**Kick-off: two-station benchtop screwdriving machine**

Contract assemblers of small electrical goods still drive M3 screws by hand, and torque and missed screws vary with the operator. They want a benchtop machine with two stations. Each station is loaded by hand from the front and keeps working while the other is reloaded. We'll build about 60 a year, to order.

**Work**
- Fixture with product: up to 150 × 140 mm and 10 kg a station, held by M4 screws. Every point of it must be reachable.
- Screw seats lie 40 to 150 mm above the fixture's base.
- Cross-head M3 screws, 5 to 10 mm long, tightened to 1.0 N·m.
- Ten screws a minute at each station, placed within ±0.2 mm.
- Used in a dry assembly hall.

**Place and connections**
- Room on the bench: 1,900 mm wide, 1,000 deep, 1,200 high, including everything that swings or adjusts.
- The bench takes 150 kg.
- 220 V single phase through a C14 inlet, 800 W at most.
- Shop air at 0.5 MPa, on an 8 mm hose.
- One nine-pin serial socket a station, for the customer's logger.

**Safety and service**
- Each operator has an emergency stop. It acts on both stations, to EN 60204-1, and everything that travels is at rest within 50 mm.
- Nothing may sink when power fails.
- An electrician must be able to work on the controls without disturbing the machine's alignment.

**Cost**
Works cost, with bought parts and assembly, is to stay under USD 7,000.

**Our means**
We have milling, turning, sheet metal, welding, printing and powder coating in house. Regular suppliers cast, mould, extrude, forge, grind and anodise, and we buy motion, air and electrical parts from stock.

## Design

**What the cycle demands**

Ten screws a minute leaves 6 s each. A 10 mm M3 screw needs 10/0.5 = 20 turns, or 1.2 s at 1,000 rpm. The longest sideways trip, from the screw supply to the fixture's far edge, is 212 mm. At 500 mm/s and 4 m/s² it takes 0.55 s, twice a screw. Four vertical moves at 300 mm/s add about 1.8 s. That makes 4.1 s and leaves 1.9 s for gripping, pressing and checking torque.

**Two stations that don't wait for each other**

A travelling gantry over fixed fixtures would tie both stations' front-to-back motion together, so loading one would stop the other. I fix the gantry and move the tables. Each table runs 340 mm in Y. At the front its rear edge is 68 mm clear of the driver, so hands load it in the open. Both heads share one beam's rails, each reaching from 75 to 350 mm off the centre line. At their inner ends the 120 mm wide Z bodies stay 30 mm apart.

A SCARA arm per station would also be independent, but two arms would take too much of USD 7,000.

**Short screws**

Blowing screws through a hose is faster, but an M3 × 5 is barely longer than its head is wide and can tumble. Each head therefore fetches its screw by vacuum from a bought rotary presenter outboard of its table, at 310 mm from the centre line. The nozzle's 5.8 mm bore takes the pan head of an M3 to ISO 7045, 5.6 mm at most; a wider head needs another nozzle.

**Driving X and Y**

A ball screw with 10 mm lead would have to turn at 3,000 rpm for 500 mm/s, too fast for a stepper. A 24-tooth, 3 mm pitch belt pulley moves 72 mm a turn and needs about 420 rpm.

An X carriage with its head is estimated at 11.6 kg, and a loaded table is about the same. Accelerating it takes 11.6 × 4 = 46 N. The 1.2 N·m motor holds 1.2/0.01146 = 105 N at the belt, and I count on half, 52 N. Servos would give more margin, but the cost aim decides for open-loop steppers, with one motor type on all six axes. A full step is 0.36 mm, so ±0.2 mm calls for microstepping. The belt is clamped between a grooved jaw and a backer, without play.

The belt's working pull is 81 N, but stopping from 600 mm/s with the motor's 52 N would take 11.6 × 0.6²/2/52 = 0.040 m and leave 10 mm for the reaction. So X and Y run at 500 mm/s at most: 28 mm, for 0.1 s more a screw.

**Driving Z**

The moving head is estimated at 4.6 kg. Lifting it at 3 m/s² takes 4.6 × 12.8 = 59 N, more than the belt drive's 52 N. A 12 × 10 ball screw gives 0.4 × 2π/0.010 × 0.9 = 226 N from a third of the motor's torque. It can be driven backwards by the load, so a spring-applied 1 N·m brake sits on its lower end. Holding takes only 45 × 0.010/2π = 0.07 N·m.

The 150 mm stroke brings the nozzle from 184 down to 34 mm above the table. Rows of holes in the guide plate shift the driver for other work.

**Pressing without crushing**

If Z itself followed the screw, any mismatch in feed would load the bit. Instead a 16 mm air cylinder pushes the driver down a short guide through a spring. At 3.5 bar it gives 173 mm² × 0.35 = 60 N. The spring and the driver's weight put an estimated 30 to 50 N on the screw. The nozzle has its own small guide and 15 mm of float, so the bit can come out of it.

**A beam that stays straight**

The beam is a 120 × 120 mm extrusion with an open channel for the rails and a closed chamber behind for motors. Its 4 mm top and bottom walls alone give 2 × 480 × 58² = 3.2 million mm⁴. Both heads, 228 N at mid-span of 900 mm, bend it about 0.02 mm.

If a head's whole weight hung at the bit, 240 mm ahead of rails 60 mm apart, each of its four size 15 blocks would carry 114 × 240/60/2 = 228 N. That is light for this size, so X, Y, Z and the press guide all use it.

**Accuracy without machining a welded base**

Welded sheet moves, and milling a 900 mm base after welding is costly. So the shell places neither posts nor Y beds. Two milled aluminium bars pass through its side walls. Both posts are dowelled to their ends and both Y beds to their tops. The second dowel in each bed stands in a slot, so the pair can't fight.

The shell is 2 mm aluminium, laser-cut, folded and welded, with 4 mm steel channels inside to take the feet and post bolts. In 1.5 mm steel it would be 1.24 m² × (11.8 − 5.4) kg/m² = 8 kg heavier and only a quarter stiffer. The deck is 8 mm aluminium, milled from below to 4 mm beside the slides, which brings it from 10.6 to 8.4 kg; steel in the same shape would weigh about 25 kg, too much of the bench's 150.

**Processes for sixty machines**

Sixty sets don't pay for casting or moulding tools. Extrusion dies are cheaper, and beam, Z bodies, Y beds, posts, ducts and covers are long pieces of constant section. The rail seats are extruded with spare metal and milled with shoulders, so the rails align themselves. X and Z covers share one section. Saddles, slide plates and most blocks are milled from 6061; brackets and hatches are laser-cut.

**Electrics in the base**

A cabinet behind the machine would take bench space, while the base is hollow anyway. The controls lie under the deck on a 744 × 530 mm plate that slides in acetal runners. With the rear panel off, plugs and hoses parted and two keeper washers removed, it draws out to the rear, and deck and gantry stay put.

Both stop buttons feed a two-channel safety relay. It orders a controlled stop, then opens two contactors in series after 0.3 s.

**Cables and hoses**

Fixed leads climb inside ducts on the posts. Head leads cross a cable chain on the beam, then end in a junction box behind the Z body or hang in a tied loop to the driver. Each touch panel's lead rises on its hinge line, so swinging only twists it.

**Assembly and service**

The shell comes first, then bars and posts, electrical plate, rear panel and deck. Y slides are built on the bench and lowered onto their dowels. Beam, Z slides, heads, presenters, panels and lamps follow. Both X belts are tightened through the beam's middle rear hatch with the cover on.

**Check against the brief**

- Fixture 150 × 140 mm: met; the table is 172 × 156 mm, fully in reach, with an M4 grid.
- 10 kg a station: not shown at 4 m/s², where 46 N leave only 6 of the 52 N for friction. At 3 m/s² it takes 11.6 × 3 = 35 N and leaves 17, for 0.04 s more a trip. Friction must be measured before the ramp is set.
- Seats at 40 to 150 mm: met, 34 to 184 mm at the nozzle, if nothing under the head stands more than 18 mm above the seat. Just above that come the nozzle's hose fitting and collar. The buyer must say whether any seat lies deeper.
- M3, 1.0 N·m: met, the driver is rated 1.2 N·m.
- Ten screws a minute, ±0.2 mm: to be tested.
- Room: met as drawn. Width is 1,710 mm with panels out, depth about 865 with panels folded back, height 1,090 with the driver in its highest holes. Rod locks and enclosures, with their doors open, must still be checked against it.
- 150 kg: met as drawn, but still missed with the guards. The parts add up to about 121 kg, or 141 with both tables loaded; a steel shell and a deck of full thickness would add 10 and put the loaded machine just over. The 9 kg left must carry guards and rod locks. Some 2 m² of 3 mm polycarbonate weigh 2 × 3.6 = 7 kg, and the other 2 will hardly do for frames and locks, so more weight must come off, and the whole be weighed.
- 220 V, C14, air and serial connections: met, with a fused C14 inlet, a 10 bar filter regulator with 8 mm ports, and a nine-pin socket for each station.
- 800 W: to be measured. The supplies could deliver 1,050 W, but a station's X and Y stand still while its own driver presses.
- Emergency stops: one for each operator, and either stops both stations. Conformity with EN 60204-1 is to be assessed.
- Stop within 50 mm: 28 mm calculated for the braking alone at 500 mm/s, to be tested loaded. The other 22 mm allow 0.044 s for reaction, to be checked against the relay's and controllers' data. Z needs 0.3²/2/3 = 0.015 m, and a driver's press stroke is 28 mm at most.
- No sinking: met for Z, 1 N·m against 0.07. Missed for the drivers if the air fails too: air alone holds them up, and each then sinks by its press stroke, 28 mm at most. Each press cylinder needs a spring-applied rod lock that air holds open; 110 mm of height is left for it. How it mounts on the through rod and where its air comes from must be worked out, as all six ports of the manifold are taken.
- Service without realignment: met by the sliding plate only if about 530 mm are free behind the base. The bench's 1,000 mm leave some 300, so the buyer must say whether 230 more stay clear.
- USD 7,000: not costed; parts and labour, with guards and rod locks, must be priced before release. Open-loop steppers, one motor type and shared rail size serve it.

Weak spots I accept: X, Y and Z have no encoders, and on X and Y the load's inertia is roughly 50 times the rotor's, so ramps must stay soft and a lost step shows only at homing. Each station must therefore home after every fixture, before the work is released. Covers and block wipers are the slides' only seals; a dry hall asks for no more. The folded shell's edges are dressed by hand.

One I can't accept: the moving tables and heads have no guard or light curtain, so each installation needs its own risk assessment. Each station must get its own enclosure, with an interlocked door that stops only that station. The present relay and contactors stop both and fill their DIN rails, so room for the doors' own must still be found.

The model below has neither the rod locks nor the enclosures with their doors' circuits yet, nor has it shed the weight that they call for, and all three hold up its release.

design.py (build123d, millimetres) builds the pieces and their assembly, and ends with product, the parts list, where each made piece names the folder of its shop programs. Its other words: bodies: what moves as one, the first standing still; joins: how the copies of a body hold; joints: a tree, each at 0 in the pose drawn; stops: copies that meet at the end of a range; couples: gears, screws, belts and cables; springs: their two ends; cables: drawn only; order: each copy with the way it comes from, and how far; show: about six seconds of the product at work; carries: the load of its use; yearly: how many are made in a year; spec: the ratings, loads, sizes and flows of such a product; drives: what moves each axis; tools: tool points with their payload. Part 1 of 6:

FILE: design.py
"""Dual-station benchtop screwdriving robot: two tables (Y) on one base, two heads (X, Z) on one beam."""
import math
from contextlib import contextmanager
from functools import partial

from build123d import *

# ---------------------------------------------------------------- Base
BASE_W, BASE_D, DECK_Z = 900, 640, 230
FOOT_H, SHELL_T, SHEET_T = 25, 2, 1.5  # the aluminium shell; the rear panel and other steel sheet
FRONT_Y, NOSE_Y, NOSE_Z, SLOPE = -35, -53, 160, 43
RIM_SIDE, RIM_END, DECK_T, DECK_GAP = 30, 20, 8, 0.5
DECK_THIN, DECK_POCKET_XS, DECK_POCKET_Y = 4, ((-405, -252), (-94, 94), (252, 405)), (95, 500)  # beside the Y slides, between the bearers
BUTTON_S, BUTTON_XS, STOP_X = 41, (180, 298, 357), 239  # S: down the slope from its upper edge
BUTTON_HOLE = 22.3  # IEC 60947-5-1
LEGEND_S, LEGEND_X, LEGEND_L, LEGEND_W, LEGEND_T, LEGEND_PITCH = 16, 268, 238, 19, 0.8, 224
SWITCH_Z, ROCKER_X, SERIAL_X = 107, 346, 274
SERIAL_CUT, SERIAL_PITCH, SERIAL_EAR, SERIAL_THREAD = (20.5, 11.5), 25, 3.2, 2.85  # DE-9 from behind, IEC 60807-3; 4-40 UNC posts
REAR_Z, INLET_Z, FAN_X, EARTH_X, AIR_INLET_X, AIR_X, AIR_PITCH = 110, 150, -300, -60, 87, 150, 30
REAR_OPENING, REAR_LAP, REAR_SCREW_ZS, REAR_SCREW_XS = (383, (38, 186)), 16, (56, 150), (-260, 0, 260)  # for the electrical plate
SHELL_EARTH_X, FRAME_EARTH_Y, DECK_EARTH = -418, 560, (118, 560)
CHEEK_T, CHEEK_Y, CHEEK_FLANGE = 4, (24, 616), 60
FRAME_X, FOOT_YS, BEARER_Y, BEARER_W, BEARER_H = 408, (70, 600), 70, 30, 25
TRAY_W, TRAY_Y, TRAY_T, TRAY_LIFT = 744, (75, 605), 4, 22  # the electrical plate
RUNNER_X, RUNNER_W, RUNNER_H, RUNNER_PLAY, RUNNER_SCREW_YS, KEEPER_Z = 373, 14, 30, 0.4, (-210, 0, 210), 16.5
HALF, INNER = BASE_W / 2, BASE_W / 2 - SHELL_T
FLOOR_Z, REAR_Y = FOOT_H + SHELL_T, BASE_D + SHEET_T
CHEEK_H = DECK_Z - DECK_T - BEARER_H - FLOOR_Z
CHEEK_Z = FLOOR_Z + CHEEK_H / 2
TRAY_Z = FLOOR_Z + TRAY_LIFT + TRAY_T
BROW_Z = DECK_Z + NOSE_Y * math.tan(math.radians(SLOPE))

# ---------------------------------------------------------------- Gantry
GANTRY_Y, GANTRY_D, BEAM_Z, POST_W, POST_FOOT = 560, 120, 608, 40, 40
POST_RIB, POST_BOLT, POST_DOWEL = 40, 50, (-12, -40)
TIE_W, TIE_SCREW_Z, TIE_DOWEL_Z, TIE_SINK = 20, -6.5, -18.5, 27  # the two gantry bearers tie post to post; z from their top
TIE_YS, TIE_TOP = (GANTRY_Y - POST_RIB, GANTRY_Y + POST_RIB), DECK_Z - DECK_T
BEARER_YS = (BEARER_Y, *TIE_YS)
DUCT_W, DUCT_WALL, DUCT_SCREW_ZS = 30, 4, (260, 420)
DUCT_THICK, DUCT_THIN_Y = 8, 17  # the walls that are tapped
WAY_W, WAY_H = 66, 44  # the cable way from the base into the duct
GLANDS = {"presenter": (-25, 360), "panel": (30, 395)}  # in the duct's outer face, below the panel's swing: from the gantry's middle, and z
LAMP_GLAND = (0, GANTRY_D / 2, 596)  # in the duct's rear face, which the panel doesn't reach
GUSSET, GUSSET_W, GUSSET_HOLE = 42, 36, 24
BEAM_HALF = HALF + POST_W
DUCT_X = BEAM_HALF + DUCT_W / 2

# ---------------------------------------------------------------- Parts that the slides share
# In a slide's own frame x runs toward its motor and z stands on the rails' seat.
SLIDE_W, SLIDE_WALL, FLOOR_T = 120, 4, 6
LEDGE_Y, LEDGE_H = 47, 8.5
RAIL_Y, RAIL_W, RAIL_PITCH, BLOCK_H, BLOCK_HOLES, LONG_BLOCK_HOLES = 30, 15, 40, 16, (20, 25), (25, 25)  # size 15 miniature guide
DATUM_Y, DATUM_H, DATUM_STOCK = RAIL_Y + RAIL_W / 2, 2.5, 1  # the milled shoulders that the rails lie against, and the extrusion's spare metal
BUMPER_D, BUMPER_L, BUMPER_Y, BUMPER_Z, STOP_GAP = 12, 12, 20, 21.5, 1  # a pair stops 11.5 kg from 500 mm/s in 2.9 mm, with 1.0 kN
STOP_BAR_T, STOP_BAR_TOP, STOP_BAR_SCREW_Y = 12, 20, 42.25
SADDLE_L, SADDLE_T, BLOCK_X = 110, 8, 34
CHEEK_IN, CHEEK_OUT, CHEEK_HOLE_Y = 46, 55, 50.5
COVER_W, COVER_H, COVER_T, COVER_HOLE_Y = 90, 12, 3, 26.5
SKIRT_RELIEF = 0.4  # a cover's skirts end short of the end pieces, so that only its web bears
REGISTER_PLAY = 0.15  # between two milled flanks: the piece is pushed against one of them and screwed down
BELT_PITCH, BELT_W, BELT_TEETH, BELT_Z = 3, 9, 24, 9.65  # HTD 3M
BELT_LAND, BELT_BACK, BELT_TOOTH = 0.38, 0.8, 1.15  # from the pitch line
JAW_L, JAW_Z, JAW_Y, JAW_PITCH, JAW_GROOVE, JAW_BALL = 24, (0.6, 19), 7, 14, (1.8, 1.2), 1.5  # the grooves pinch the teeth at their roots
BACKER_T, BACKER_H, BELT_SQUEEZE, CLAMP_SCREW_Z = 5, 18, 0.2, 6.25  # the two screws lie above and below the belt
IDLER_SLIDE_T, IDLER_SCREWS, IDLER_TRAVEL, IDLER_TAB = 3, (20, 29), 2.5, (46, 14)
JACK_BLOCK, JACK_BLOCK_X, JACK_BLOCK_Z, JACK_BLOCK_PITCH = (8, 18, 12), 55, 8.5, 11  # tightens a Y belt; x from the idler
DRAW_BLOCK, DRAW_BLOCK_X, DRAW_BLOCK_PITCH, DRAW_SCREW_Y = (16, 40, 11), -4, 28, 5  # a pair tightens the X belts; x from the idler
SENSOR_Y, SENSOR_BEYOND, SENSOR_PITCH, FLAG_HOLES, FLAG_T = -33, 29, 18, (-18, -8), 1  # from the saddle's end
BELT_R = BELT_TEETH * BELT_PITCH / (2 * math.pi)
SADDLE_TOP = BLOCK_H + SADDLE_T
SLIDE_IN = SLIDE_W / 2 - SLIDE_WALL

# ---------------------------------------------------------------- X slides
X_DEPTH, X_TRAVEL, X_POSE = 36, (75, 350), {-1: 195, 1: 198}
X_IDLER, X_MOTOR, X_RAIL_L = 18, 438, 840
X_COVER_L, X_BLOCK_L, X_CHEEK_HOLE_X = 968, 36, 40
X_BLOCK_X = BEAM_HALF - X_BLOCK_L / 2
X_FLOOR_Y = GANTRY_Y - GANTRY_D / 2 + X_DEPTH
X_CHEEK_TOP = X_DEPTH + COVER_H + 2
HATCH_XS, HATCH_SCREWS = (5 - X_MOTOR, 0, X_MOTOR - 5), (78, 76)  # behind the motors and the idlers
X_PLATE_T, X_PLATE_Z, X_PLATE_SINK = 10, (522, 780), 1  # the saddle's cheeks stand in a recess
CHAIN_R, CHAIN_H, CHAIN_W, CHAIN_LEAD, CHAIN_END, CHAIN_SCREW_Y = 58, 24, 58, 35, 445, 12
CHAIN_BRACKET_T, CHAIN_BRACKET_PITCH, CHAIN_HITCH = 4, 40, 62  # the hitch lies outboard, so that the chain reaches the inner end of X

# ---------------------------------------------------------------- Y slides
Y_X, Y_W, Y_H, Y_ENDS, Y_CAP_T = 173, 138, 40, (22, 616), 4
Y_CAP_LOW, Y_CAP_HIGH = (52, 10), (65, 34.5)
Y_TRAVEL, Y_POSE = (134, 474), {-1: 249, 1: 219}  # of the saddle's middle
Y_IDLER, Y_MOTOR, Y_RAIL_L = 57, 561, 480
Y_SCREWS = [(x, y) for x in (110, 320, 530) for y in (-61.5, 61.5)]
DECK_SCREWS = [(s * Y_X + x, y) for s in (-1, 1) for x in (-55, 55) for y in BEARER_YS]
TABLE_W, TABLE_D, TABLE_T, TABLE_TOP, TABLE_AHEAD = 172, 156, 10, 58, 23
TABLE_GRID, TABLE_SCREWS = (22.5, 22, 7, 6), (153, 78)
Y_CHEEK_TOP = TABLE_TOP - TABLE_T - FLOOR_T

# ---------------------------------------------------------------- Z slides (x from the body's lower end)
Z_LOW, Z_LEN, Z_DEPTH, Z_FLOOR_T, Z_CAP_T = 515, 395, 69, 8, 10
Z_TRAVEL, Z_DROP = 150, {-1: 45, 1: 0}
Z_HOME, Z_SADDLE, Z_CHEEK_HOLES = 233, (-32, 50), (-27, 7, 41)  # the middle of the saddle's rail blocks at the top
Z_RAIL_L, Z_RAIL_X, SCREW_H, SCREW_LEAD = 210, 158, 40, 10
Z_FOOT, Z_BEARING, Z_MOTOR = (34, 46), (266, 286), (325, 335)  # the three blocks along the screw
BUFFER_L, BUFFER_BULGE, FOOT_BUFFER_Y, TOP_BUFFER_Y = 8, 2, 17, 8  # a pair on the foot block stops the nut block, a pair under the bearing block the saddle
Z_BLOCK_SCREW_Y, BEARING_CAP_T, BEARING_CAP_PITCH, BEARING_NIP = 12, 3, 29, 0.1
NUT_BLOCK_L, NUT_BLOCK_X, NUT_BLOCK_SCREWS, NUT_PCD = 34, -11, (22, 38), 32
Z_MOUNTS, Z_DOWELS, Z_CAP_HOLE = [(x, y) for x in (20, 185, 245) for y in (-52, 52)], (75, 215), (52, 1)
MOTOR_PLATE_TOP, GUARD_L, GUARD_LEG, GUARD_SCREW_Y = 29, 46, 34, 12  # the guard lies over the coupling
Z_MOTOR_LEAD, Z_BRAKE_LEAD, Z_LEAD_H, Z_CLIP_XS, JUNCTION_X = (382, 0), (302, 0), 5, (105, 190), 342
BLOCK_FOOT_H = 8
Z_CHEEK_TOP = Z_DEPTH + COVER_H + 2
Z_FLOOR_Y = X_FLOOR_Y - X_CHEEK_TOP - X_PLATE_T - Z_FLOOR_T

# ---------------------------------------------------------------- Heads (origin on the bit's axis, under the driver)
BIT_Y, SEAT_Z, SEAT_T = 290, 611, 10
PLATE_T, Z_PLATE_Z, Z_PLATE_TONGUE = 12, (89, 195), 10  # the tongue lies behind the guide plate
GUIDE_W, GUIDE_Z, GUIDE_HOLE_X, GUIDE_HOLE_ZS = 88, (-100, 176), 37.5, [159 - 24 * k for k in range(7)]
PRESS_RAIL_L, PRESS_RAIL_Z, PRESS_BLOCK_ZS, PRESS_STROKE = 190, 74, (34, 124), {-1: 18, 1: 8}  # the strokes as their caps are set
CARRIER_T, CARRIER_Z, SEAT_SCREW_X, SEAT_DOWEL_X = 10, (-100, 149), 11, 22
DEPTH_SENSOR_X, DEPTH_SENSOR_W, DEPTH_SENSOR_Z, DEPTH_SCREW_ZS, DEPTH_CLIP_Z = 23.5, 12, (-6, 22), (0, 8), 147
DRIVER_W, DRIVER_D, DRIVER_H, DRIVER_PILOT, DRIVER_HOLES = 70, 66, 139, 22, 44
CYLINDER_AT, CYLINDER_Z, CYLINDER_L, CYLINDER_PORTS, ARM_SCREW_ZS = (-60, 30), 137, 178, (9, 92), (75, 99)
BARREL_D, REED_Z, REED_L, REED_R = 17.3, 70, 22, 13  # the upper switch sees the raised piston
REED_FOOT, BAND_W, BAND_T = (10.5, 3), 5, 0.3
PUSH_L, POST_Y, FLOAT = 72, 17, 15
OVERRUN, PUSH_GUIDE = 20, 7  # the push rod runs on through the driver's lug by this much, on this diameter
FLOAT_RAIL_L, FLOAT_RAIL_Z, FLOAT_BLOCK_Z, FLOAT_BLOCK_H, FLOAT_HOLES = 80, -56, -66, 10, (15, 10)  # size 9 miniature guide
FLOAT_RAIL_SINK, HOLDER_LIP = 1, 1.5  # a groove places the rail, and two lips place the holder on its block
HOLDER_Z, HOLDER_W, HOLDER_T = (-105, -89), 24, 8
NOZZLE_TUBE, NOZZLE_COLLAR, NOZZLE_SPIGOT, NOZZLE_FLAT = (7.5, 20), (16, 14), (10, 12), 7  # diameter, length
NOZZLE_BORE, BIT_D = 5.8, 4  # for M3 screws
SEAL_BUSH, SEAL_FLOAT = (4.05, 7, 4), 0.3  # bore, diameter, length: it seals by its narrow gap, and follows the bit sideways
# The bundle's free bight beside each head: outward from the bit, y, z
BIGHT = {-1: [(143, 335, 826), (226, 392, 790), (203, 448, 760), (150, 522, 780)], 1: [(113, 338, 860), (196, 395, 793), (183, 450, 750), (148, 526, 775)]}
Z_PLATE_Y = Z_FLOOR_Y - Z_CHEEK_TOP - BIT_Y - PLATE_T  # front faces
GUIDE_Y = Z_PLATE_Y - PLATE_T
CARRIER_Y = GUIDE_Y - BLOCK_H - CARRIER_T
FLOAT_RAIL_Y = CARRIER_Y + FLOAT_RAIL_SINK
HOLDER_Y = FLOAT_RAIL_Y - FLOAT_BLOCK_H - HOLDER_T

# ---------------------------------------------------------------- Presenters, panels, lamps
SHELF_X, SHELF_D, SHELF_T, SHELF_Z = (276, 572), 190, 8, {-1: 316, 1: 325}
SUPPORT_T, SUPPORT_H, SUPPORT_PITCH, SUPPORT_BOLT, SUPPORT_TOP_YS = 12, 250, 120, 20, (-50, 0, 50)
FEEDER_X, FEEDER_L, FEEDER_W, FEEDER_H, FEEDER_NOSE, FEEDER_FOOT, PICK_X = 288, 238, 134, 169, (90, 85), 8, 22
FENCE_X, FENCE_Y, FENCE_L, FENCE_T, FENCE_H, FENCE_SCREWS, JACK_PITCH, JACK_Z = 412, 78, 150, 14, 20, 84, 66, 13
STOP_BLOCK_X, STOP_BLOCK_L, STOP_BLOCK_PITCH, FENCE_SINK, JACK_L = 537, 44, 28, 7, 30
PANEL_W, PANEL_H, PANEL_D, PANEL_T, PANEL_Z, PANEL_LIP = 315, 232, 70, 1.2, 558, 18
HINGE_STRIP = (5, 25)
PANEL_SWING, SCREEN_W, SCREEN_H, SCREEN_D = {-1: 38, 1: 0}, 238, 173, 40
PANEL_SCREWS, VESA, PANEL_GROMMET = (260, 212), 75, -80  # VESA 75
HINGE_X, HINGE_ZS, PANEL_RANGE = 527, (-75, 75), (-71, 50)
PANEL_STOP_Z, PANEL_STOP_H, PANEL_STOP_ARM, PANEL_STOP_XS, PAD_D, PAD_T = 450, 14, 18, (-29.5, -21), 10, 3  # x from the hinges' line
LAMP_X, LAMP_Z, LAMP_D, LAMP_PITCH, LAMP_BODY, LAMP_LENS = 562, 689, 56, 42, (116, 180), 52
LAMP_BRACKET_T, LAMP_BRACKET_W, LAMP_BRACKET_H, LAMP_SCREW = 4, 80, 70, (24, 640)
LAMP_LEAD_D, LAMP_LEAD_HOLE, LAMP_CLIP_Y = 5, 22, 30  # the lead is clipped under the bracket, above the panel's swing
PANEL_BUFFER_D, PANEL_BUFFER_L, PANEL_BUFFER_Y, PANEL_BUFFER_Z = 15, 25, 28.5, 663  # the rear stop, y from the gantry's middle

# ---------------------------------------------------------------- Electrics
# Cased units. name: length, width, height, sockets on top (along, across), places on the electrical plate (x, y, turn)
UNITS = {
    "Stepper drive": (108, 34, 76, (3, 1), [(s * x, 435, 90) for s in (-1, 1) for x in (162, 200, 238)]),
    "Bus clamp": (108, 26, 76, (5, 1), [(s * 126, 435, 90) for s in (-1, 1)]),
    "Driver controller": (150, 60, 80, (3, 1), [(s * 326, 390, 90) for s in (-1, 1)]),
    "Motion controller": (160, 80, 45, (6, 2), [(s * 217, 186, 90) for s in (-1, 1)]),
    "Plug strip": (140, 54, 24, (9, 3), [(s * 210, 575, 0) for s in (-1, 1)]),
    "Press valve": (70, 18, 28, (4, 1), [(s * 316, 545, 90) for s in (-1, 1)]),
    "Ejector": (90, 16, 36, (4, 1), [(s * 346, 545, 90) for s in (-1, 1)]),
    "Air manifold": (50, 32, 22, (3, 2), [(AIR_INLET_X, 578, 0)]),
    "Pressure switch": (45, 30, 30, (3, 1), [(-AIR_INLET_X, 578, 0)]),
    "Head junction": (78, 96, 20, (5, 1), []),
}
AIR_PORTS = {"Press valve": (1, 2, 3), "Ejector": (2, 3), "Air manifold": range(6), "Pressure switch": (2,)}  # these sockets take tubes
UNIT_EAR, UNIT_EAR_T, SOCKET_H = 6, 3, 8
# Units on DIN rail. name: width, length, height, height of the terminals, poles, places; 230 V has a rail and a block of its own
RAIL_UNITS = {
    "Fuse block": (45, 72, 66, 52, 5, [(-85, 435, 0)]),
    "Safety relay": (45, 90, 105, 76, 6, [(-40, 435, 0)]),
    "Contactor": (45, 76, 88, 62, 6, [(x, 435, 0) for x in (40, 85)]),
    "Terminal block": (76, 50, 58, 52, 14, [(0, 575, 0)]),
}
DIN_RAIL_AT, DIN_RAIL_L, DIN_RAIL_PITCH, DIN_W, DIN_H, DIN_T = [(-62.5, 435, 0), (62.5, 435, 0), (0, 575, 0)], 90, 50, 35, 7.5, 1  # TH 35, EN 60715
# Wires below 60 V lie in two runs across the plate and a spine on each side; 230 V has a narrow run and a spine of its own in the middle
RUN_YS, SPINE_X, MAINS_RUN_Y = (346, 524), 274, 310
SIDE_RUN_XS, SIDE_RUN_Y = (402, 427.5), 300  # in each cheek, from the console to the rear: signals, 230 V
# name: width, height, length, places on the electrical plate
TRUNKING = {
    "Long trunking": (30, 50, 240, [(s * SPINE_X / 2, y, 0) for s in (-1, 1) for y in RUN_YS] + [(s * SPINE_X, 208, 90) for s in (-1, 1)]),
    "Short trunking": (30, 50, 140, [(s * SPINE_X, sum(RUN_YS) / 2, 90) for s in (-1, 1)]),
    "Mains trunking": (25, 25, 140, [(-85, MAINS_RUN_Y, 0), (85, MAINS_RUN_Y, 0), (0, sum(RUN_YS) / 2, 90)]),
    "Side trunking": (25, 25, 400, []),
}
CLIP_T, LEAD_D, LOOM_D, LOOM_CLIP_XS = 1.2, 3, 10, (-330, -130, 130, 330)  # P-clips for one lead, and for the mains loom under the rear bearer
DRIVE_SUPPLY_AT, LOGIC_SUPPLY_AT = [(s * 117, 186, 90) for s in (-1, 1)], (0, 186, 90)
BOARD_AT, BOARD_L, BOARD_W, BOARD_T, BOARD_HOLES, BOARD_LIFT = [(s * 326, 186, 90) for s in (-1, 1)], 120, 70, 1.6, (110, 60), 6
BOARD_PLUGS = {"supply": (-40, 27), "stop": (-20, 27), "inputs": (10, 27), "presenter": (40, 27),
               "brake": (-40, -27), "valve": (-20, -27), "ejector": (0, -27), "lamp": (30, -27)}

# ---------------------------------------------------------------- Holes for metric screws
CLEAR = {3: 3.4, 4: 4.5, 5: 5.5, 6: 6.6, 8: 9}
COUNTERBORE = {3: (6.5, 3.4), 4: (8, 4.4), 5: (9.5, 5.4), 6: (11, 6.4), 8: (14, 8.6)}
CLINCH = {3: (4.2, 6.3, 1.5), 4: (5.4, 7.9, 2), 6: (8.7, 11, 4)}  # self-clinching nuts: shank, body, height
WELD_NUT = (10.5, 14, 6.5)  # DIN 929 M8: hole, across flats, height
PITCH = {3: 0.5, 4: 0.7, 5: 0.8, 6: 1, 8: 1.25}
DOWEL, DOWEL_TIGHT, DOWEL_LOOSE, SLOT_PLAY = 6, 5.98, 6.02, 1.5  # ISO 2338 pins; the second of a pair stands in a slot
UP, DOWN, RIGHT, LEFT, BACK, FRONT = (0, 0, 1), (0, 0, -1), (1, 0, 0), (-1, 0, 0), (0, 1, 0), (0, -1, 0)
LOW, HIGH = (Align.CENTER, Align.CENTER, Align.MIN), (Align.CENTER, Align.CENTER, Align.MAX)
CUT = Mode.SUBTRACT


# ================================================================ Features
def pair(v):
    return (-v, v)


def grid(dx, dy, x=0, y=0):
    """The four corners of a rectangle."""
    return [(x + i, y + j) for i in pair(dx / 2) for j in pair(dy / 2)]


def level(points, z):
    return [(x, y, z) for x, y in points]


def facing(point, way, x_dir=None):
    return Location(Plane(origin=point, x_dir=x_dir, z_dir=way))


def block(xs, ys, zs, mode=Mode.ADD):
    with Locations((sum(xs) / 2, sum(ys) / 2, sum(zs) / 2)):
        Box(abs(xs[1] - xs[0]), abs(ys[1] - ys[0]), abs(zs[1] - zs[0]), mode=mode)


def boss(points, way, d, height):
    with Locations(*[facing(p, way) for p in points]):
        Cylinder(d / 2, height, align=LOW)


def holes(points, way, d, depth):
    """Holes in a face that looks along way. One of a thread's own diameter is tapped."""
    with Locations(*[facing(p, way) for p in points]):
        Cylinder(d / 2, depth, align=HIGH, mode=CUT)


def lead_in(points, way, d, size):
    with Locations(*[facing(p, way) for p in points]):
        Cone(d / 2, d / 2 + size, size, align=HIGH, mode=CUT)


def counterbores(points, way, m, depth, sink=None):
    holes(points, way, CLEAR[m], depth)
    holes(points, way, COUNTERBORE[m][0], sink or COUNTERBORE[m][1])


def countersinks(points, way, m, depth):
    holes(points, way, CLEAR[m], depth)
    lead_in(points, way, CLEAR[m], (2.24 * m - CLEAR[m]) / 2)


def windows(points, way, x_dir, w, h, r, depth):
    for point in points:
        with BuildSketch(Plane(origin=point, x_dir=x_dir, z_dir=way)) as window:
            SlotOverall(max(w, h), min(w, h), rotation=90 * (h > w)) if 2 * r >= min(w, h) else RectangleRounded(w, h, r)
        extrude(window.sketch, amount=-depth, mode=CUT)


def slots(points, way, x_dir, d, depth):
    """Holes that are drawn out along x_dir."""
    windows(points, way, x_dir, d + 2 * SLOT_PLAY, d, d, depth)


def outline(corners):
    """A face from corners (u, v), or (u, v, radius) where they are rounded."""
    with BuildSketch() as face:
        points = [c[:2] for c in corners]
        clockwise = sum(a[0] * b[1] - a[1] * b[0] for a, b in zip(points, points[1:] + points[:1])) < 0
        Polygon(*(points[::-1] if clockwise else points), align=None)
        for u, v, *radius in corners:
            if radius:
                fillet(face.vertices().sort_by_distance((u, v, 0))[0], radius[0])
    return face.sketch


def mirrored(half):
    """The corners of a section that is symmetric about u = 0."""
    return half + [(-c[0], *c[1:]) for c in half[::-1]]


def folded(corners, t):
    """The section of a sheet that lies left of the line through corners; the bends have an inner radius of t."""
    points = [Vector(c) for c in corners]
    ways = [(b - a).normalized() for a, b in zip(points, points[1:])]
    near, far = [], []
    for p, a, b in zip(points, ways[:1] + ways, ways + ways[-1:]):
        q = p + Vector(-a.Y - b.Y, a.X + b.X) * (t / (1 + a.dot(b)))
        turn = a.cross(b).Z
        radii = ((), ()) if abs(turn) < 1e-9 else ((2 * t,), (t,)) if turn > 0 else ((t,), (2 * t,))
        near.append((p.X, p.Y, *radii[0]))
        far.append((q.X, q.Y, *radii[1]))
    return outline(near + far[::-1])


def along_x(section, xs, mode=Mode.ADD):
    """Extrudes a section drawn in (y, z)."""
    extrude(Plane.YZ.offset(min(xs)) * section, amount=abs(xs[1] - xs[0]), dir=RIGHT, mode=mode)


def along_y(section, ys, mode=Mode.ADD):
    """Extrudes a section drawn in (x, z)."""
    extrude(Plane.XZ.offset(-min(ys)) * section, amount=abs(ys[1] - ys[0]), dir=BACK, mode=mode)


def along_z(section, zs, mode=Mode.ADD):
    extrude(Plane.XY.offset(min(zs)) * section, amount=abs(zs[1] - zs[0]), dir=UP, mode=mode)


def rounded(us, vs, r):
    return outline([(us[0], vs[0], r), (us[1], vs[0], r), (us[1], vs[1], r), (us[0], vs[1], r)])


def turned(profile):
    """Revolves corners (radius, z) about z."""
    revolve(Plane.XZ * outline(profile), Axis.Z)


def hexagon(across, zs, mode=Mode.ADD):
    r = across / math.sqrt(3)
    along_z(outline([(r * math.cos(k * math.pi / 3), r * math.sin(k * math.pi / 3)) for k in range(6)]), zs, mode)


# ================================================================ Catalogue units, to their data sheets
STEPPER_NEMA_S = 56.4  # side of the square flange
STEPPER_NEMA_L = 56  # body length behind the flange's face
STEPPER_NEMA_P = 47.14  # pitch of the four screw holes
STEPPER_NEMA_HOLE = 5.1  # screw hole: thread's diameter (NEMA 8 to 17, tapped) or through hole (23, 34)
STEPPER_NEMA_DEEP = 5  # depth of the screw hole
STEPPER_NEMA_PILOT = 38.1  # centring boss's diameter
STEPPER_NEMA_PH = 1.6  # centring boss's height
STEPPER_NEMA_D = 8  # shaft diameter
STEPPER_NEMA_SL = 21  # shaft's length from the flange's face
STEPPER_NEMA_FLAT = 7.5  # from the flat, or the keyway's floor, to the shaft's far side; equal to D if round
STEPPER_NEMA_CUT = 8  # width of the flat or keyway
STEPPER_NEMA_CL = 18  # length of the flat or keyway from the shaft's end
STEPPER_NEMA_FRONT = 5  # front end cap's thickness
STEPPER_NEMA_REAR = 14  # rear end cap's thickness
STEPPER_NEMA_CH = 4  # chamfer of the four corners
STEPPER_NEMA_HEAD = 4.8  # room cut in the corners for screw heads, radius; 0 if the holes are tapped
STEPPER_NEMA_WIRE = 1.5  # lead's outer diameter


def stepper_nema_helper(top, tall):
    """A length of the body behind the flange, with room for the screw heads."""
    with BuildPart() as block:
        with Locations((0, 0, top - tall / 2)):
            Box(STEPPER_NEMA_S, STEPPER_NEMA_S, tall)
        chamfer(block.edges().filter_by(Axis.Z), STEPPER_NEMA_CH)
        if STEPPER_NEMA_HEAD:
            for a in (45, 135, 225, 315):
                with Locations(Location((0, 0, 0), (0, 0, a)) * Location((STEPPER_NEMA_P * 0.7071, 0, top - tall / 2))):
                    Cylinder(STEPPER_NEMA_HEAD, tall, mode=Mode.SUBTRACT)
                    Box(STEPPER_NEMA_S, 2 * STEPPER_NEMA_HEAD, tall, align=(Align.MIN, Align.CENTER, Align.CENTER), mode=Mode.SUBTRACT)
    return block.part


def make_stepper_nema_caps():
    with BuildPart() as caps:
        with Locations((0, 0, -STEPPER_NEMA_FRONT / 2)):
            Box(STEPPER_NEMA_S, STEPPER_NEMA_S, STEPPER_NEMA_FRONT)
        chamfer(caps.edges().filter_by(Axis.Z), STEPPER_NEMA_CH)
        with Locations((0, 0, STEPPER_NEMA_PH / 2)):
            Cylinder(STEPPER_NEMA_PILOT / 2, STEPPER_NEMA_PH)
        with Locations((0, 0, STEPPER_NEMA_PH)):
            Hole(STEPPER_NEMA_D / 2 + 0.1, STEPPER_NEMA_PH + STEPPER_NEMA_FRONT - 1)
            CounterBoreHole(STEPPER_NEMA_D / 2 + 0.1, STEPPER_NEMA_D * 0.9, 0.6, STEPPER_NEMA_PH + 1)  # shallow recess in front of the bearing
        with Locations(*[(x, y, 0) for x in (-STEPPER_NEMA_P / 2, STEPPER_NEMA_P / 2) for y in (-STEPPER_NEMA_P / 2, STEPPER_NEMA_P / 2)]):
            Hole(STEPPER_NEMA_HOLE / 2, STEPPER_NEMA_DEEP)
        add(stepper_nema_helper(STEPPER_NEMA_REAR - STEPPER_NEMA_L, STEPPER_NEMA_REAR))
        with Locations((0, -STEPPER_NEMA_S / 2, STEPPER_NEMA_REAR * 0.6 - STEPPER_NEMA_L)):
            Box(4 * STEPPER_NEMA_WIRE + 1.5, 4, STEPPER_NEMA_WIRE + 1.5, mode=Mode.SUBTRACT)  # where the leads come out
        if not STEPPER_NEMA_HEAD:
            with Locations(*[(x, y, -STEPPER_NEMA_L + 0.6) for x in (-STEPPER_NEMA_P / 2, STEPPER_NEMA_P / 2) for y in (-STEPPER_NEMA_P / 2, STEPPER_NEMA_P / 2)]):
                Cylinder((STEPPER_NEMA_S - STEPPER_NEMA_P) / 4, 1.2, mode=Mode.SUBTRACT)  # the case screws' heads lie in these
    return caps.part


def make_stepper_nema_stator():
    return stepper_nema_helper(-STEPPER_NEMA_FRONT, STEPPER_NEMA_L - STEPPER_NEMA_FRONT - STEPPER_NEMA_REAR)


def make_stepper_nema_shaft():
    low = 1.2 - STEPPER_NEMA_FRONT
    with BuildPart() as shaft:
        with Locations((0, 0, (STEPPER_NEMA_SL + low) / 2)):
            Cylinder(STEPPER_NEMA_D / 2, STEPPER_NEMA_SL - low)
        chamfer(shaft.edges().group_by(Axis.Z)[-1], 0.06 * STEPPER_NEMA_D)
        if STEPPER_NEMA_FLAT < STEPPER_NEMA_D:
            with Locations((0, STEPPER_NEMA_FLAT - STEPPER_NEMA_D / 2, STEPPER_NEMA_SL - STEPPER_NEMA_CL / 2)):
                Box(STEPPER_NEMA_CUT, STEPPER_NEMA_D, STEPPER_NEMA_CL, align=(Align.CENTER, Align.MIN, Align.CENTER), mode=Mode.SUBTRACT)
    return shaft.part


def make_stepper_nema_leads():
    with BuildPart() as leads:  # the first 12 mm of about 300
        with Locations(*[Location((k * STEPPER_NEMA_WIRE * 1.05, -STEPPER_NEMA_S / 2 - 5, STEPPER_NEMA_REAR * 0.6 - STEPPER_NEMA_L), (90, 0, 0)) for k in (-1.5, -0.5, 0.5, 1.5)]):
            Cylinder(STEPPER_NEMA_WIRE / 2, 14)
    return leads.part


TIMING_PULLEY_TEETH = 24  # teeth
TIMING_PULLEY_OD = 22.16  # diameter over the teeth
TIMING_PULLEY_DEPTH = 1.28  # groove depth
TIMING_PULLEY_TOP = 2  # groove width at the mouth
TIMING_PULLEY_BOT = 1.84  # groove width at the bottom
TIMING_PULLEY_ROUND = 0.88  # groove corner radius
TIMING_PULLEY_FACE = 10.3  # width between the flanges
TIMING_PULLEY_FD = 26  # flange diameter
TIMING_PULLEY_FT = 1.2  # flange thickness
TIMING_PULLEY_HUB = 16  # hub diameter
TIMING_PULLEY_HUBL = 7.5  # hub length
TIMING_PULLEY_L = 20.2  # length overall
TIMING_PULLEY_BORE = 8  # bore, H8
TIMING_PULLEY_KEYW = 0  # keyway width, 0 if none
TIMING_PULLEY_KEYH = 0  # keyway depth in the hub, 0 if none
TIMING_PULLEY_SCREW = 4  # set screw thread
TIMING_PULLEY_SCREWL = 3  # set screw length
TIMING_PULLEY_SOCKET = 2  # hexagon key across flats


def make_timing_pulley_pulley():
    with BuildSketch() as groove:
        Polygon((0.3, TIMING_PULLEY_TOP / 2), (-TIMING_PULLEY_DEPTH, TIMING_PULLEY_BOT / 2), (-TIMING_PULLEY_DEPTH, -TIMING_PULLEY_BOT / 2), (0.3, -TIMING_PULLEY_TOP / 2), align=None)
        fillet(groove.vertices().sort_by(Axis.X)[:2], TIMING_PULLEY_ROUND)
    with BuildPart() as pulley:
        with Locations((0, 0, TIMING_PULLEY_HUBL)):
            Cylinder(TIMING_PULLEY_OD / 2 - TIMING_PULLEY_DEPTH - 0.4, TIMING_PULLEY_L - TIMING_PULLEY_HUBL, align=(Align.CENTER, Align.CENTER, Align.MIN))
        with Locations((0, 0, TIMING_PULLEY_HUBL), (0, 0, TIMING_PULLEY_L - TIMING_PULLEY_FT)):
            Cylinder(TIMING_PULLEY_FD / 2, TIMING_PULLEY_FT, align=(Align.CENTER, Align.CENTER, Align.MIN))
        Cylinder(TIMING_PULLEY_HUB / 2, TIMING_PULLEY_HUBL, align=(Align.CENTER, Align.CENTER, Align.MIN))
        Cylinder(TIMING_PULLEY_BORE / 2, 3 * TIMING_PULLEY_L, mode=Mode.SUBTRACT)
        if TIMING_PULLEY_KEYW:
            with Locations((TIMING_PULLEY_BORE / 4 + TIMING_PULLEY_KEYH / 2, 0, 0)):
                Box(TIMING_PULLEY_BORE / 2 + TIMING_PULLEY_KEYH, TIMING_PULLEY_KEYW, 3 * TIMING_PULLEY_L, mode=Mode.SUBTRACT)
        for turn in (0, 90):  # threaded holes for the set screws
            with Locations(Location((0, 0, TIMING_PULLEY_HUBL / 2), (0, 0, turn)) * Location((0, 0, 0), (0, 90, 0))):
                Cylinder(TIMING_PULLEY_SCREW / 2 + 0.03, TIMING_PULLEY_HUB, align=(Align.CENTER, Align.CENTER, Align.MIN), mode=Mode.SUBTRACT)
        with BuildSketch(Plane.XY.offset(TIMING_PULLEY_HUBL + TIMING_PULLEY_FT)):
            Circle(TIMING_PULLEY_OD / 2)
            Circle(TIMING_PULLEY_OD / 2 - TIMING_PULLEY_DEPTH - 0.4, mode=Mode.SUBTRACT)
            with PolarLocations(TIMING_PULLEY_OD / 2, TIMING_PULLEY_TEETH):
                add(groove.sketch, mode=Mode.SUBTRACT)
        extrude(amount=TIMING_PULLEY_FACE)
    return pulley.part


def make_timing_pulley_set_screws():
    with BuildPart() as screws:
        for turn, start in ((0, TIMING_PULLEY_BORE / 2 + TIMING_PULLEY_KEYH), (90, STEPPER_NEMA_FLAT - STEPPER_NEMA_D / 2)):  # one bears on the shaft, the other on its flat
            with BuildSketch(Plane(Location((0, 0, TIMING_PULLEY_HUBL / 2), (0, 0, turn)) * Location((start, 0, 0), (0, 90, 0)))):
                Circle(TIMING_PULLEY_SCREW / 2)
            extrude(amount=TIMING_PULLEY_SCREWL)
            with BuildSketch(Plane(Location((0, 0, TIMING_PULLEY_HUBL / 2), (0, 0, turn)) * Location((start + TIMING_PULLEY_SCREWL, 0, 0), (0, 90, 0)))):
                RegularPolygon(TIMING_PULLEY_SOCKET / 2, 6, major_radius=False)
            extrude(amount=-TIMING_PULLEY_SCREWL / 2, mode=Mode.SUBTRACT)
    return screws.part


SPRING_BRAKE_OD = 56  # coil body's diameter
SPRING_BRAKE_L = 29  # length from the mounting face
SPRING_BRAKE_PCD = 48  # circle of the three mounting screws
SPRING_BRAKE_HOLE = 3.2  # hole for a mounting screw
SPRING_BRAKE_SLEEVE = 5.5  # diameter of the spacer sleeves round the screws
SPRING_BRAKE_FLANGE = 0  # thickness of the steel flange on z = 0; 0 if the disc rubs on the machine's own face
SPRING_BRAKE_DISC = 5  # friction disc's thickness
SPRING_BRAKE_PLATE = 3  # armature plate's thickness
SPRING_BRAKE_GAP = 0.15  # air gap when braked
SPRING_BRAKE_BORE = 8  # hub's bore, H7
SPRING_BRAKE_KEY = 2  # keyway's width
SPRING_BRAKE_KH = 1  # keyway's depth in the hub
SPRING_BRAKE_HUB = 14  # hub's outer diameter
SPRING_BRAKE_HL = 10  # hub's length
SPRING_BRAKE_WIRE = 1.3  # lead's outer diameter


def spring_brake_helper(d, low, high):
    """Upright round bars where the three screws pass."""
    with BuildPart() as bars:
        with Locations(*[(SPRING_BRAKE_PCD / 2 * math.cos(math.radians(a)), SPRING_BRAKE_PCD / 2 * math.sin(math.radians(a)), (low + high) / 2) for a in (90, 210, 330)]):
            Cylinder(d / 2, high - low)
    return bars.part


def make_spring_brake_body():
    low = SPRING_BRAKE_FLANGE + SPRING_BRAKE_DISC + SPRING_BRAKE_PLATE + SPRING_BRAKE_GAP
    with BuildPart() as body:
        with Locations((0, 0, (low + SPRING_BRAKE_L) / 2)):
            Cylinder(SPRING_BRAKE_OD / 2, SPRING_BRAKE_L - low)
        chamfer(body.edges().group_by(Axis.Z)[-1], 0.01 * SPRING_BRAKE_OD)
        with Locations((0, 0, SPRING_BRAKE_L)):
            Cylinder(SPRING_BRAKE_PCD * 0.36, 1.6, mode=Mode.SUBTRACT)  # shallow recess on the back
        add(spring_brake_helper(SPRING_BRAKE_SLEEVE, 0, low + 1))
        if SPRING_BRAKE_FLANGE:
            with Locations((0, 0, SPRING_BRAKE_FLANGE / 2)):
                Cylinder(SPRING_BRAKE_OD / 2, SPRING_BRAKE_FLANGE)
        with Locations((0, 0, SPRING_BRAKE_L / 2)):
            Cylinder(SPRING_BRAKE_HUB / 2 + 0.5, SPRING_BRAKE_L, mode=Mode.SUBTRACT)
        add(spring_brake_helper(SPRING_BRAKE_HOLE, 0, SPRING_BRAKE_L), mode=Mode.SUBTRACT)
        with Locations((0, -SPRING_BRAKE_OD / 2, low + 0.3 * (SPRING_BRAKE_L - low))):
            Box(2 * SPRING_BRAKE_WIRE + 1, 6, SPRING_BRAKE_WIRE + 1, mode=Mode.SUBTRACT)  # where the leads come out
    return body.part


def make_spring_brake_plate():
    low = SPRING_BRAKE_FLANGE + SPRING_BRAKE_DISC
    with BuildPart() as plate:
        with Locations((0, 0, low + SPRING_BRAKE_PLATE / 2)):
            Cylinder(SPRING_BRAKE_OD / 2 - 0.5, SPRING_BRAKE_PLATE)
            Cylinder(SPRING_BRAKE_HUB / 2 + 0.5, SPRING_BRAKE_PLATE, mode=Mode.SUBTRACT)
        add(spring_brake_helper(SPRING_BRAKE_SLEEVE + 0.4, low, low + SPRING_BRAKE_PLATE), mode=Mode.SUBTRACT)  # it slides on the sleeves
    return plate.part


def make_spring_brake_rotor():
    with BuildPart() as rotor:
        with Locations((0, 0, SPRING_BRAKE_FLANGE + SPRING_BRAKE_DISC / 2)):
            Cylinder((SPRING_BRAKE_PCD - SPRING_BRAKE_SLEEVE) / 2 - 1, SPRING_BRAKE_DISC)
        with Locations((0, 0, SPRING_BRAKE_FLANGE + SPRING_BRAKE_HL / 2)):
            Cylinder(SPRING_BRAKE_HUB / 2, SPRING_BRAKE_HL)
            Cylinder(SPRING_BRAKE_BORE / 2, SPRING_BRAKE_HL, mode=Mode.SUBTRACT)
            Box(SPRING_BRAKE_KEY, SPRING_BRAKE_BORE / 2 + SPRING_BRAKE_KH, SPRING_BRAKE_HL, align=(Align.CENTER, Align.MIN, Align.CENTER), mode=Mode.SUBTRACT)
    return rotor.part


def make_spring_brake_leads():
    low = SPRING_BRAKE_FLANGE + SPRING_BRAKE_DISC + SPRING_BRAKE_PLATE + SPRING_BRAKE_GAP
    with BuildPart() as leads:  # the first 15 mm of about 300
        with Locations(*[Location((x, -SPRING_BRAKE_OD / 2 - 6, low + 0.3 * (SPRING_BRAKE_L - low)), (90, 0, 0)) for x in (-0.55 * SPRING_BRAKE_WIRE, 0.55 * SPRING_BRAKE_WIRE)]):
            Cylinder(SPRING_BRAKE_WIRE / 2, 17.5)
    return leads.part


EMERGENCY_STOP_D = 22  # threaded body in the hole
EMERGENCY_STOP_COLLAR = 29.5  # collar diameter
EMERGENCY_STOP_COLLAR_H = 11  # collar height
EMERGENCY_STOP_HEAD = 30  # mushroom head diameter
EMERGENCY_STOP_HEAD_H = 19  # head height
EMERGENCY_STOP_RISE = 39  # head's top above the panel, without a key
EMERGENCY_STOP_TRAVEL = 5  # travel to the latch
EMERGENCY_STOP_KEY_D = 0  # lock barrel in the head, 0 for twist release
EMERGENCY_STOP_PANEL = 2  # panel thickness that it is drawn for
EMERGENCY_STOP_MAX_PANEL = 5  # thickest panel
EMERGENCY_STOP_NUT = 29  # fixing ring diameter
EMERGENCY_STOP_NUT_H = 6  # fixing ring height
EMERGENCY_STOP_DEEP = 47  # depth behind the panel's front, without solder tabs
EMERGENCY_STOP_BLOCK_W = 10  # width of one contact block
EMERGENCY_STOP_BLOCK_L = 38  # length of the contact blocks
EMERGENCY_STOP_BLOCKS = 2  # contact blocks side by side
EMERGENCY_STOP_SCREW = 5.5  # head of a terminal screw, turned from behind (0: solder tabs)
EMERGENCY_STOP_TERM_W = 0  # solder tab's width (0: screw terminals)
EMERGENCY_STOP_TERM_T = 0  # solder tab's thickness
EMERGENCY_STOP_TERM_L = 0  # solder tab's length


def make_emergency_stop_body():
    with BuildPart() as body:
        Cylinder(EMERGENCY_STOP_COLLAR / 2, EMERGENCY_STOP_COLLAR_H, align=(Align.CENTER, Align.CENTER, Align.MIN))
        fillet(body.edges().group_by(Axis.Z)[-1], 1.2)
        Cylinder(EMERGENCY_STOP_D / 2, EMERGENCY_STOP_MAX_PANEL + EMERGENCY_STOP_NUT_H + 2, rotation=(180, 0, 0), align=(Align.CENTER, Align.CENTER, Align.MIN))
        with Locations((0, 0, EMERGENCY_STOP_COLLAR_H)):
            Cylinder(0.41 * EMERGENCY_STOP_D + 0.15, 2 * EMERGENCY_STOP_TRAVEL + 2, mode=Mode.SUBTRACT)  # the head's stem slides here
    return body.part


def make_emergency_stop_head():
    with BuildPart() as head:
        with Locations((0, 0, EMERGENCY_STOP_RISE - EMERGENCY_STOP_HEAD_H / 2)):
            Cylinder(EMERGENCY_STOP_HEAD / 2, EMERGENCY_STOP_HEAD_H)
        fillet(head.edges().group_by(Axis.Z)[-1], 0.5 * EMERGENCY_STOP_HEAD_H)
        fillet(head.edges().group_by(Axis.Z)[0], 1.5)
        with Locations((0, 0, EMERGENCY_STOP_COLLAR_H - 0.8)):
            Cylinder(0.41 * EMERGENCY_STOP_D, EMERGENCY_STOP_RISE - EMERGENCY_STOP_COLLAR_H - 2, align=(Align.CENTER, Align.CENTER, Align.MIN))
        if EMERGENCY_STOP_KEY_D:
            with Locations((0, 0, EMERGENCY_STOP_RISE - 1)):
                Cylinder(EMERGENCY_STOP_KEY_D / 2, 5, align=(Align.CENTER, Align.CENTER, Align.MIN))
            with Locations((0, 0, EMERGENCY_STOP_RISE + 4)):
                Box(2, 0.55 * EMERGENCY_STOP_KEY_D, 6, mode=Mode.SUBTRACT)  # keyway
        else:
            with BuildSketch(Plane.XY.offset(EMERGENCY_STOP_RISE)):  # arrows that show the way to turn
                for a in (0, 120, 240):
                    SlotArc(CenterArc((0, 0), 0.19 * EMERGENCY_STOP_HEAD, a, 60), 0.035 * EMERGENCY_STOP_HEAD)
                    with Locations(Location((0.19 * EMERGENCY_STOP_HEAD * math.cos(math.radians(a)), 0.19 * EMERGENCY_STOP_HEAD * math.sin(math.radians(a)), 0), (0, 0, a + 30))):
                        RegularPolygon(0.07 * EMERGENCY_STOP_HEAD, 3)
            extrude(amount=-0.7, mode=Mode.SUBTRACT)
    return head.part


def make_emergency_stop_nut():
    with BuildPart() as nut:
        with Locations((0, 0, -EMERGENCY_STOP_PANEL - EMERGENCY_STOP_NUT_H / 2)):
            Cylinder(EMERGENCY_STOP_NUT / 2, EMERGENCY_STOP_NUT_H)
            with PolarLocations(EMERGENCY_STOP_NUT / 2, 12):
                Cylinder(0.05 * EMERGENCY_STOP_NUT, EMERGENCY_STOP_NUT_H, mode=Mode.SUBTRACT)
            Cylinder(EMERGENCY_STOP_D / 2, EMERGENCY_STOP_NUT_H, mode=Mode.SUBTRACT)
    return nut.part


def make_emergency_stop_contacts():
    top = -EMERGENCY_STOP_MAX_PANEL - EMERGENCY_STOP_NUT_H - 2
    with BuildPart() as contacts:
        with Locations((0, 0, top - 3)):
            Box(EMERGENCY_STOP_COLLAR, EMERGENCY_STOP_COLLAR, 6)  # coupling on the body's end
        fillet(contacts.edges().filter_by(Axis.Z), 2)
        with Locations((0, 0, (top - 6 - EMERGENCY_STOP_DEEP) / 2)):
            with GridLocations(EMERGENCY_STOP_BLOCK_W, 0, EMERGENCY_STOP_BLOCKS, 1):
                Box(EMERGENCY_STOP_BLOCK_W - 0.3, EMERGENCY_STOP_BLOCK_L, EMERGENCY_STOP_DEEP + top - 6)
        if EMERGENCY_STOP_SCREW:
            with GridLocations(EMERGENCY_STOP_BLOCK_W, EMERGENCY_STOP_BLOCK_L, EMERGENCY_STOP_BLOCKS, 2):
                with Locations((0, 0, 8 - EMERGENCY_STOP_DEEP)):
                    Box(4.5, 12, 4.5, mode=Mode.SUBTRACT)  # the wire goes in at the block's end
            with GridLocations(EMERGENCY_STOP_BLOCK_W, EMERGENCY_STOP_BLOCK_L - 10, EMERGENCY_STOP_BLOCKS, 2):
                with Locations((0, 0, -EMERGENCY_STOP_DEEP)):
                    Cylinder(EMERGENCY_STOP_SCREW / 2 + 0.5, 6, mode=Mode.SUBTRACT)
                with Locations((0, 0, 2.2 - EMERGENCY_STOP_DEEP)):
                    Cylinder(EMERGENCY_STOP_SCREW / 2, 2.4)  # terminal screw, sunk
                with Locations((0, 0, 1 - EMERGENCY_STOP_DEEP)):
                    Box(EMERGENCY_STOP_SCREW, 1, 1.6, mode=Mode.SUBTRACT)
        else:
            with Locations((0, 0, -EMERGENCY_STOP_DEEP - EMERGENCY_STOP_TERM_L / 2)):
                with GridLocations(EMERGENCY_STOP_BLOCK_W, EMERGENCY_STOP_BLOCK_L - 1.6 * EMERGENCY_STOP_TERM_W, EMERGENCY_STOP_BLOCKS, 2):
                    Box(EMERGENCY_STOP_TERM_W, EMERGENCY_STOP_TERM_T, EMERGENCY_STOP_TERM_L)
    return contacts.part


PANEL_PUSH_BUTTON_BARREL = 22  # barrel thread, major diameter
PANEL_PUSH_BUTTON_HEAD = 25  # head diameter
PANEL_PUSH_BUTTON_HEAD_H = 2.2  # head height
PANEL_PUSH_BUTTON_BUTTON = 17  # button diameter

PANEL_PUSH_BUTTON_RAISE = 0.3  # how far the button stands above the head
PANEL_PUSH_BUTTON_TRAVEL = 3  # button travel
PANEL_PUSH_BUTTON_THREAD_L = 16  # threaded length behind the panel's front
PANEL_PUSH_BUTTON_DEPTH = 30  # depth behind the panel's front, without the tabs
PANEL_PUSH_BUTTON_TABS = [[-5.5, 0], [0, 0], [5.5, 0]]  # tabs' places, x and y
PANEL_PUSH_BUTTON_TAB_L = 7  # tab length
PANEL_PUSH_BUTTON_NUT = 25  # nut across flats
PANEL_PUSH_BUTTON_PANEL = 2  # panel thickness for which the nut is drawn
PANEL_PUSH_BUTTON_RING = []  # diameter of the light ring, on lit sizes


def make_panel_push_button_body():
    with BuildPart() as body:
        with Locations((0, 0, PANEL_PUSH_BUTTON_HEAD_H / 2)):
            Cylinder(PANEL_PUSH_BUTTON_HEAD / 2, PANEL_PUSH_BUTTON_HEAD_H)
        chamfer(body.edges().sort_by(Axis.Z)[-1], 0.8)
        with Locations((0, 0, -PANEL_PUSH_BUTTON_THREAD_L / 2)):
            Cylinder(PANEL_PUSH_BUTTON_BARREL / 2, PANEL_PUSH_BUTTON_THREAD_L)
        with Locations((0, 0, -PANEL_PUSH_BUTTON_DEPTH / 2)):
            Cylinder(PANEL_PUSH_BUTTON_BARREL / 2 - 1, PANEL_PUSH_BUTTON_DEPTH)  # plastic switch block
        with Locations(*[(x, y, -PANEL_PUSH_BUTTON_DEPTH - PANEL_PUSH_BUTTON_TAB_L / 2) for x, y in PANEL_PUSH_BUTTON_TABS]):
            Box(0.5, 2.2 if PANEL_PUSH_BUTTON_BARREL < 14 else 2.8, PANEL_PUSH_BUTTON_TAB_L)
        with Locations(*[Location((x, y, -PANEL_PUSH_BUTTON_DEPTH - PANEL_PUSH_BUTTON_TAB_L + 2), (0, 90, 0)) for x, y in PANEL_PUSH_BUTTON_TABS]):
            Cylinder(0.6, 1, mode=Mode.SUBTRACT)
        for ring in PANEL_PUSH_BUTTON_RING:  # light ring round the button
            with Locations((0, 0, PANEL_PUSH_BUTTON_HEAD_H)):
                Cylinder(ring / 2, 0.5, mode=Mode.SUBTRACT)
        with Locations((0, 0, PANEL_PUSH_BUTTON_HEAD_H - 2.6 - PANEL_PUSH_BUTTON_TRAVEL)):
            Cylinder(PANEL_PUSH_BUTTON_BUTTON / 2 + 0.1, 9, align=(Align.CENTER, Align.CENTER, Align.MIN), mode=Mode.SUBTRACT)
    return body.part


def make_panel_push_button_button():
    with BuildPart() as button:
        with Locations((0, 0, PANEL_PUSH_BUTTON_HEAD_H - 2.5)):
            Cylinder(PANEL_PUSH_BUTTON_BUTTON / 2, 2.5 + PANEL_PUSH_BUTTON_RAISE, align=(Align.CENTER, Align.CENTER, Align.MIN))
        fillet(button.edges().sort_by(Axis.Z)[-1], 0.25)
    return button.part


def make_panel_push_button_nut():
    with BuildPart() as nut:
        with BuildSketch(Plane.XY.offset(-PANEL_PUSH_BUTTON_PANEL)):
            RegularPolygon(PANEL_PUSH_BUTTON_NUT / 2, 6, major_radius=False)
            Circle(PANEL_PUSH_BUTTON_BARREL / 2 + 0.04, mode=Mode.SUBTRACT)
        extrude(amount=-3)
    return nut.part


LIT_ROCKER_SWITCH_L = 31  # rim length, in front of the panel
LIT_ROCKER_SWITCH_W = 25  # rim width
LIT_ROCKER_SWITCH_RIM = 2.2  # rim thickness
LIT_ROCKER_SWITCH_CUT_L = 28.5  # cut-out length
LIT_ROCKER_SWITCH_CUT_W = 22  # cut-out width
LIT_ROCKER_SWITCH_PANEL_MIN = 0.8  # thinnest panel
LIT_ROCKER_SWITCH_PANEL_MAX = 3  # thickest panel
LIT_ROCKER_SWITCH_DEPTH = 17  # body depth behind the panel's front, without the tabs
LIT_ROCKER_SWITCH_TILT = 8  # tilt of the rocker to either side
LIT_ROCKER_SWITCH_TAB_W = 6.3  # width of the push-on tabs
LIT_ROCKER_SWITCH_TAB_L = 9  # length of the tabs
LIT_ROCKER_SWITCH_TABS = [[0, -5.5], [0, 5.5], [10, -5.5], [10, 5.5]]  # tabs' places, x and y


def make_lit_rocker_switch_housing():
    with BuildPart() as housing:
        with Locations((0, 0, LIT_ROCKER_SWITCH_RIM / 2)):
            Box(LIT_ROCKER_SWITCH_L, LIT_ROCKER_SWITCH_W, LIT_ROCKER_SWITCH_RIM)
        fillet(housing.edges().filter_by(Axis.Z), 1)
        chamfer(housing.faces().sort_by(Axis.Z)[-1].edges(), 0.5)
        with Locations((0, 0, -LIT_ROCKER_SWITCH_DEPTH / 2)):
            Box(LIT_ROCKER_SWITCH_CUT_L - 0.3, LIT_ROCKER_SWITCH_CUT_W - 0.3, LIT_ROCKER_SWITCH_DEPTH)
        with BuildSketch(Plane.XZ):  # snap wedges at both ends; their slopes take every panel thickness
            end = LIT_ROCKER_SWITCH_CUT_L / 2
            Polygon((end - 0.2, -LIT_ROCKER_SWITCH_PANEL_MIN), (end + 0.1, -LIT_ROCKER_SWITCH_PANEL_MIN), (end + 0.6, -LIT_ROCKER_SWITCH_PANEL_MAX), (end - 0.2, -LIT_ROCKER_SWITCH_DEPTH * 0.65), align=None)
            mirror(about=Plane.YZ)
        extrude(amount=LIT_ROCKER_SWITCH_CUT_W * 0.22, both=True)
        with Locations((0, 0, -2.5 - LIT_ROCKER_SWITCH_L / 10)):  # well for the rocker
            Box(LIT_ROCKER_SWITCH_CUT_L - 2.3, LIT_ROCKER_SWITCH_CUT_W - 1.7, LIT_ROCKER_SWITCH_L, align=(Align.CENTER, Align.CENTER, Align.MIN), mode=Mode.SUBTRACT)
        with Locations(Location((0, 0, LIT_ROCKER_SWITCH_RIM / 2), (90, 0, 0))):
            Cylinder(0.65, LIT_ROCKER_SWITCH_CUT_W - 0.8, mode=Mode.SUBTRACT)  # the rocker's pivots snap in here
        with Locations(*[(x, y, -LIT_ROCKER_SWITCH_DEPTH - LIT_ROCKER_SWITCH_TAB_L / 2) for x, y in LIT_ROCKER_SWITCH_TABS]):
            Box(0.8, LIT_ROCKER_SWITCH_TAB_W, LIT_ROCKER_SWITCH_TAB_L)
        with Locations(*[Location((x, y, -LIT_ROCKER_SWITCH_DEPTH - LIT_ROCKER_SWITCH_TAB_L * 0.6), (0, 90, 0)) for x, y in LIT_ROCKER_SWITCH_TABS]):
            Cylinder(LIT_ROCKER_SWITCH_TAB_W / 7, 2, mode=Mode.SUBTRACT)
    return housing.part


def make_lit_rocker_switch_rocker():
    r, slope = LIT_ROCKER_SWITCH_CUT_L / 2 - 1.3, math.tan(math.radians(LIT_ROCKER_SWITCH_TILT))
    top = LIT_ROCKER_SWITCH_RIM / 2 + 0.3  # height of the V's bottom above the pivot
    with BuildPart() as level:
        with BuildSketch(Plane.XZ):
            Circle(r)
            Polygon((0, top), (r, top + r * slope), (r, -2), (-r, -2), (-r, top + r * slope), align=None, mode=Mode.INTERSECT)
        extrude(amount=LIT_ROCKER_SWITCH_CUT_W / 2 - 1, both=True)
        with Locations(Location((0, 0, 0), (90, 0, 0))):
            Cylinder(0.6, LIT_ROCKER_SWITCH_CUT_W - 0.9)
        with BuildSketch(Plane(Location((0.55 * r, 0, top + 0.55 * r * slope), (0, -LIT_ROCKER_SWITCH_TILT, 0)))):
            Rectangle(r * 0.4, 0.6)  # I: on
        extrude(amount=-0.2, mode=Mode.SUBTRACT)
        with BuildSketch(Plane(Location((-0.55 * r, 0, top + 0.55 * r * slope), (0, LIT_ROCKER_SWITCH_TILT, 0)))):
            Circle(r * 0.2)  # O: off
            Circle(r * 0.2 - 0.5, mode=Mode.SUBTRACT)
        extrude(amount=-0.2, mode=Mode.SUBTRACT)
    with BuildPart() as rocker:
        with Locations(Location((0, 0, LIT_ROCKER_SWITCH_RIM / 2), (0, -LIT_ROCKER_SWITCH_TILT, 0))):
            add(level.part)
    return rocker.part


IEC_INLET_SWITCH_W = 50  # overall width
IEC_INLET_SWITCH_H = 51.5  # overall height
IEC_INLET_SWITCH_CORE = 31  # width of the flange without its screw lugs
IEC_INLET_SWITCH_T = 3  # flange thickness
IEC_INLET_SWITCH_CUT_W = 27.5  # cut-out width
IEC_INLET_SWITCH_CUT_H = 47.5  # cut-out height
IEC_INLET_SWITCH_CUT_R = 2  # largest corner radius of the cut-out
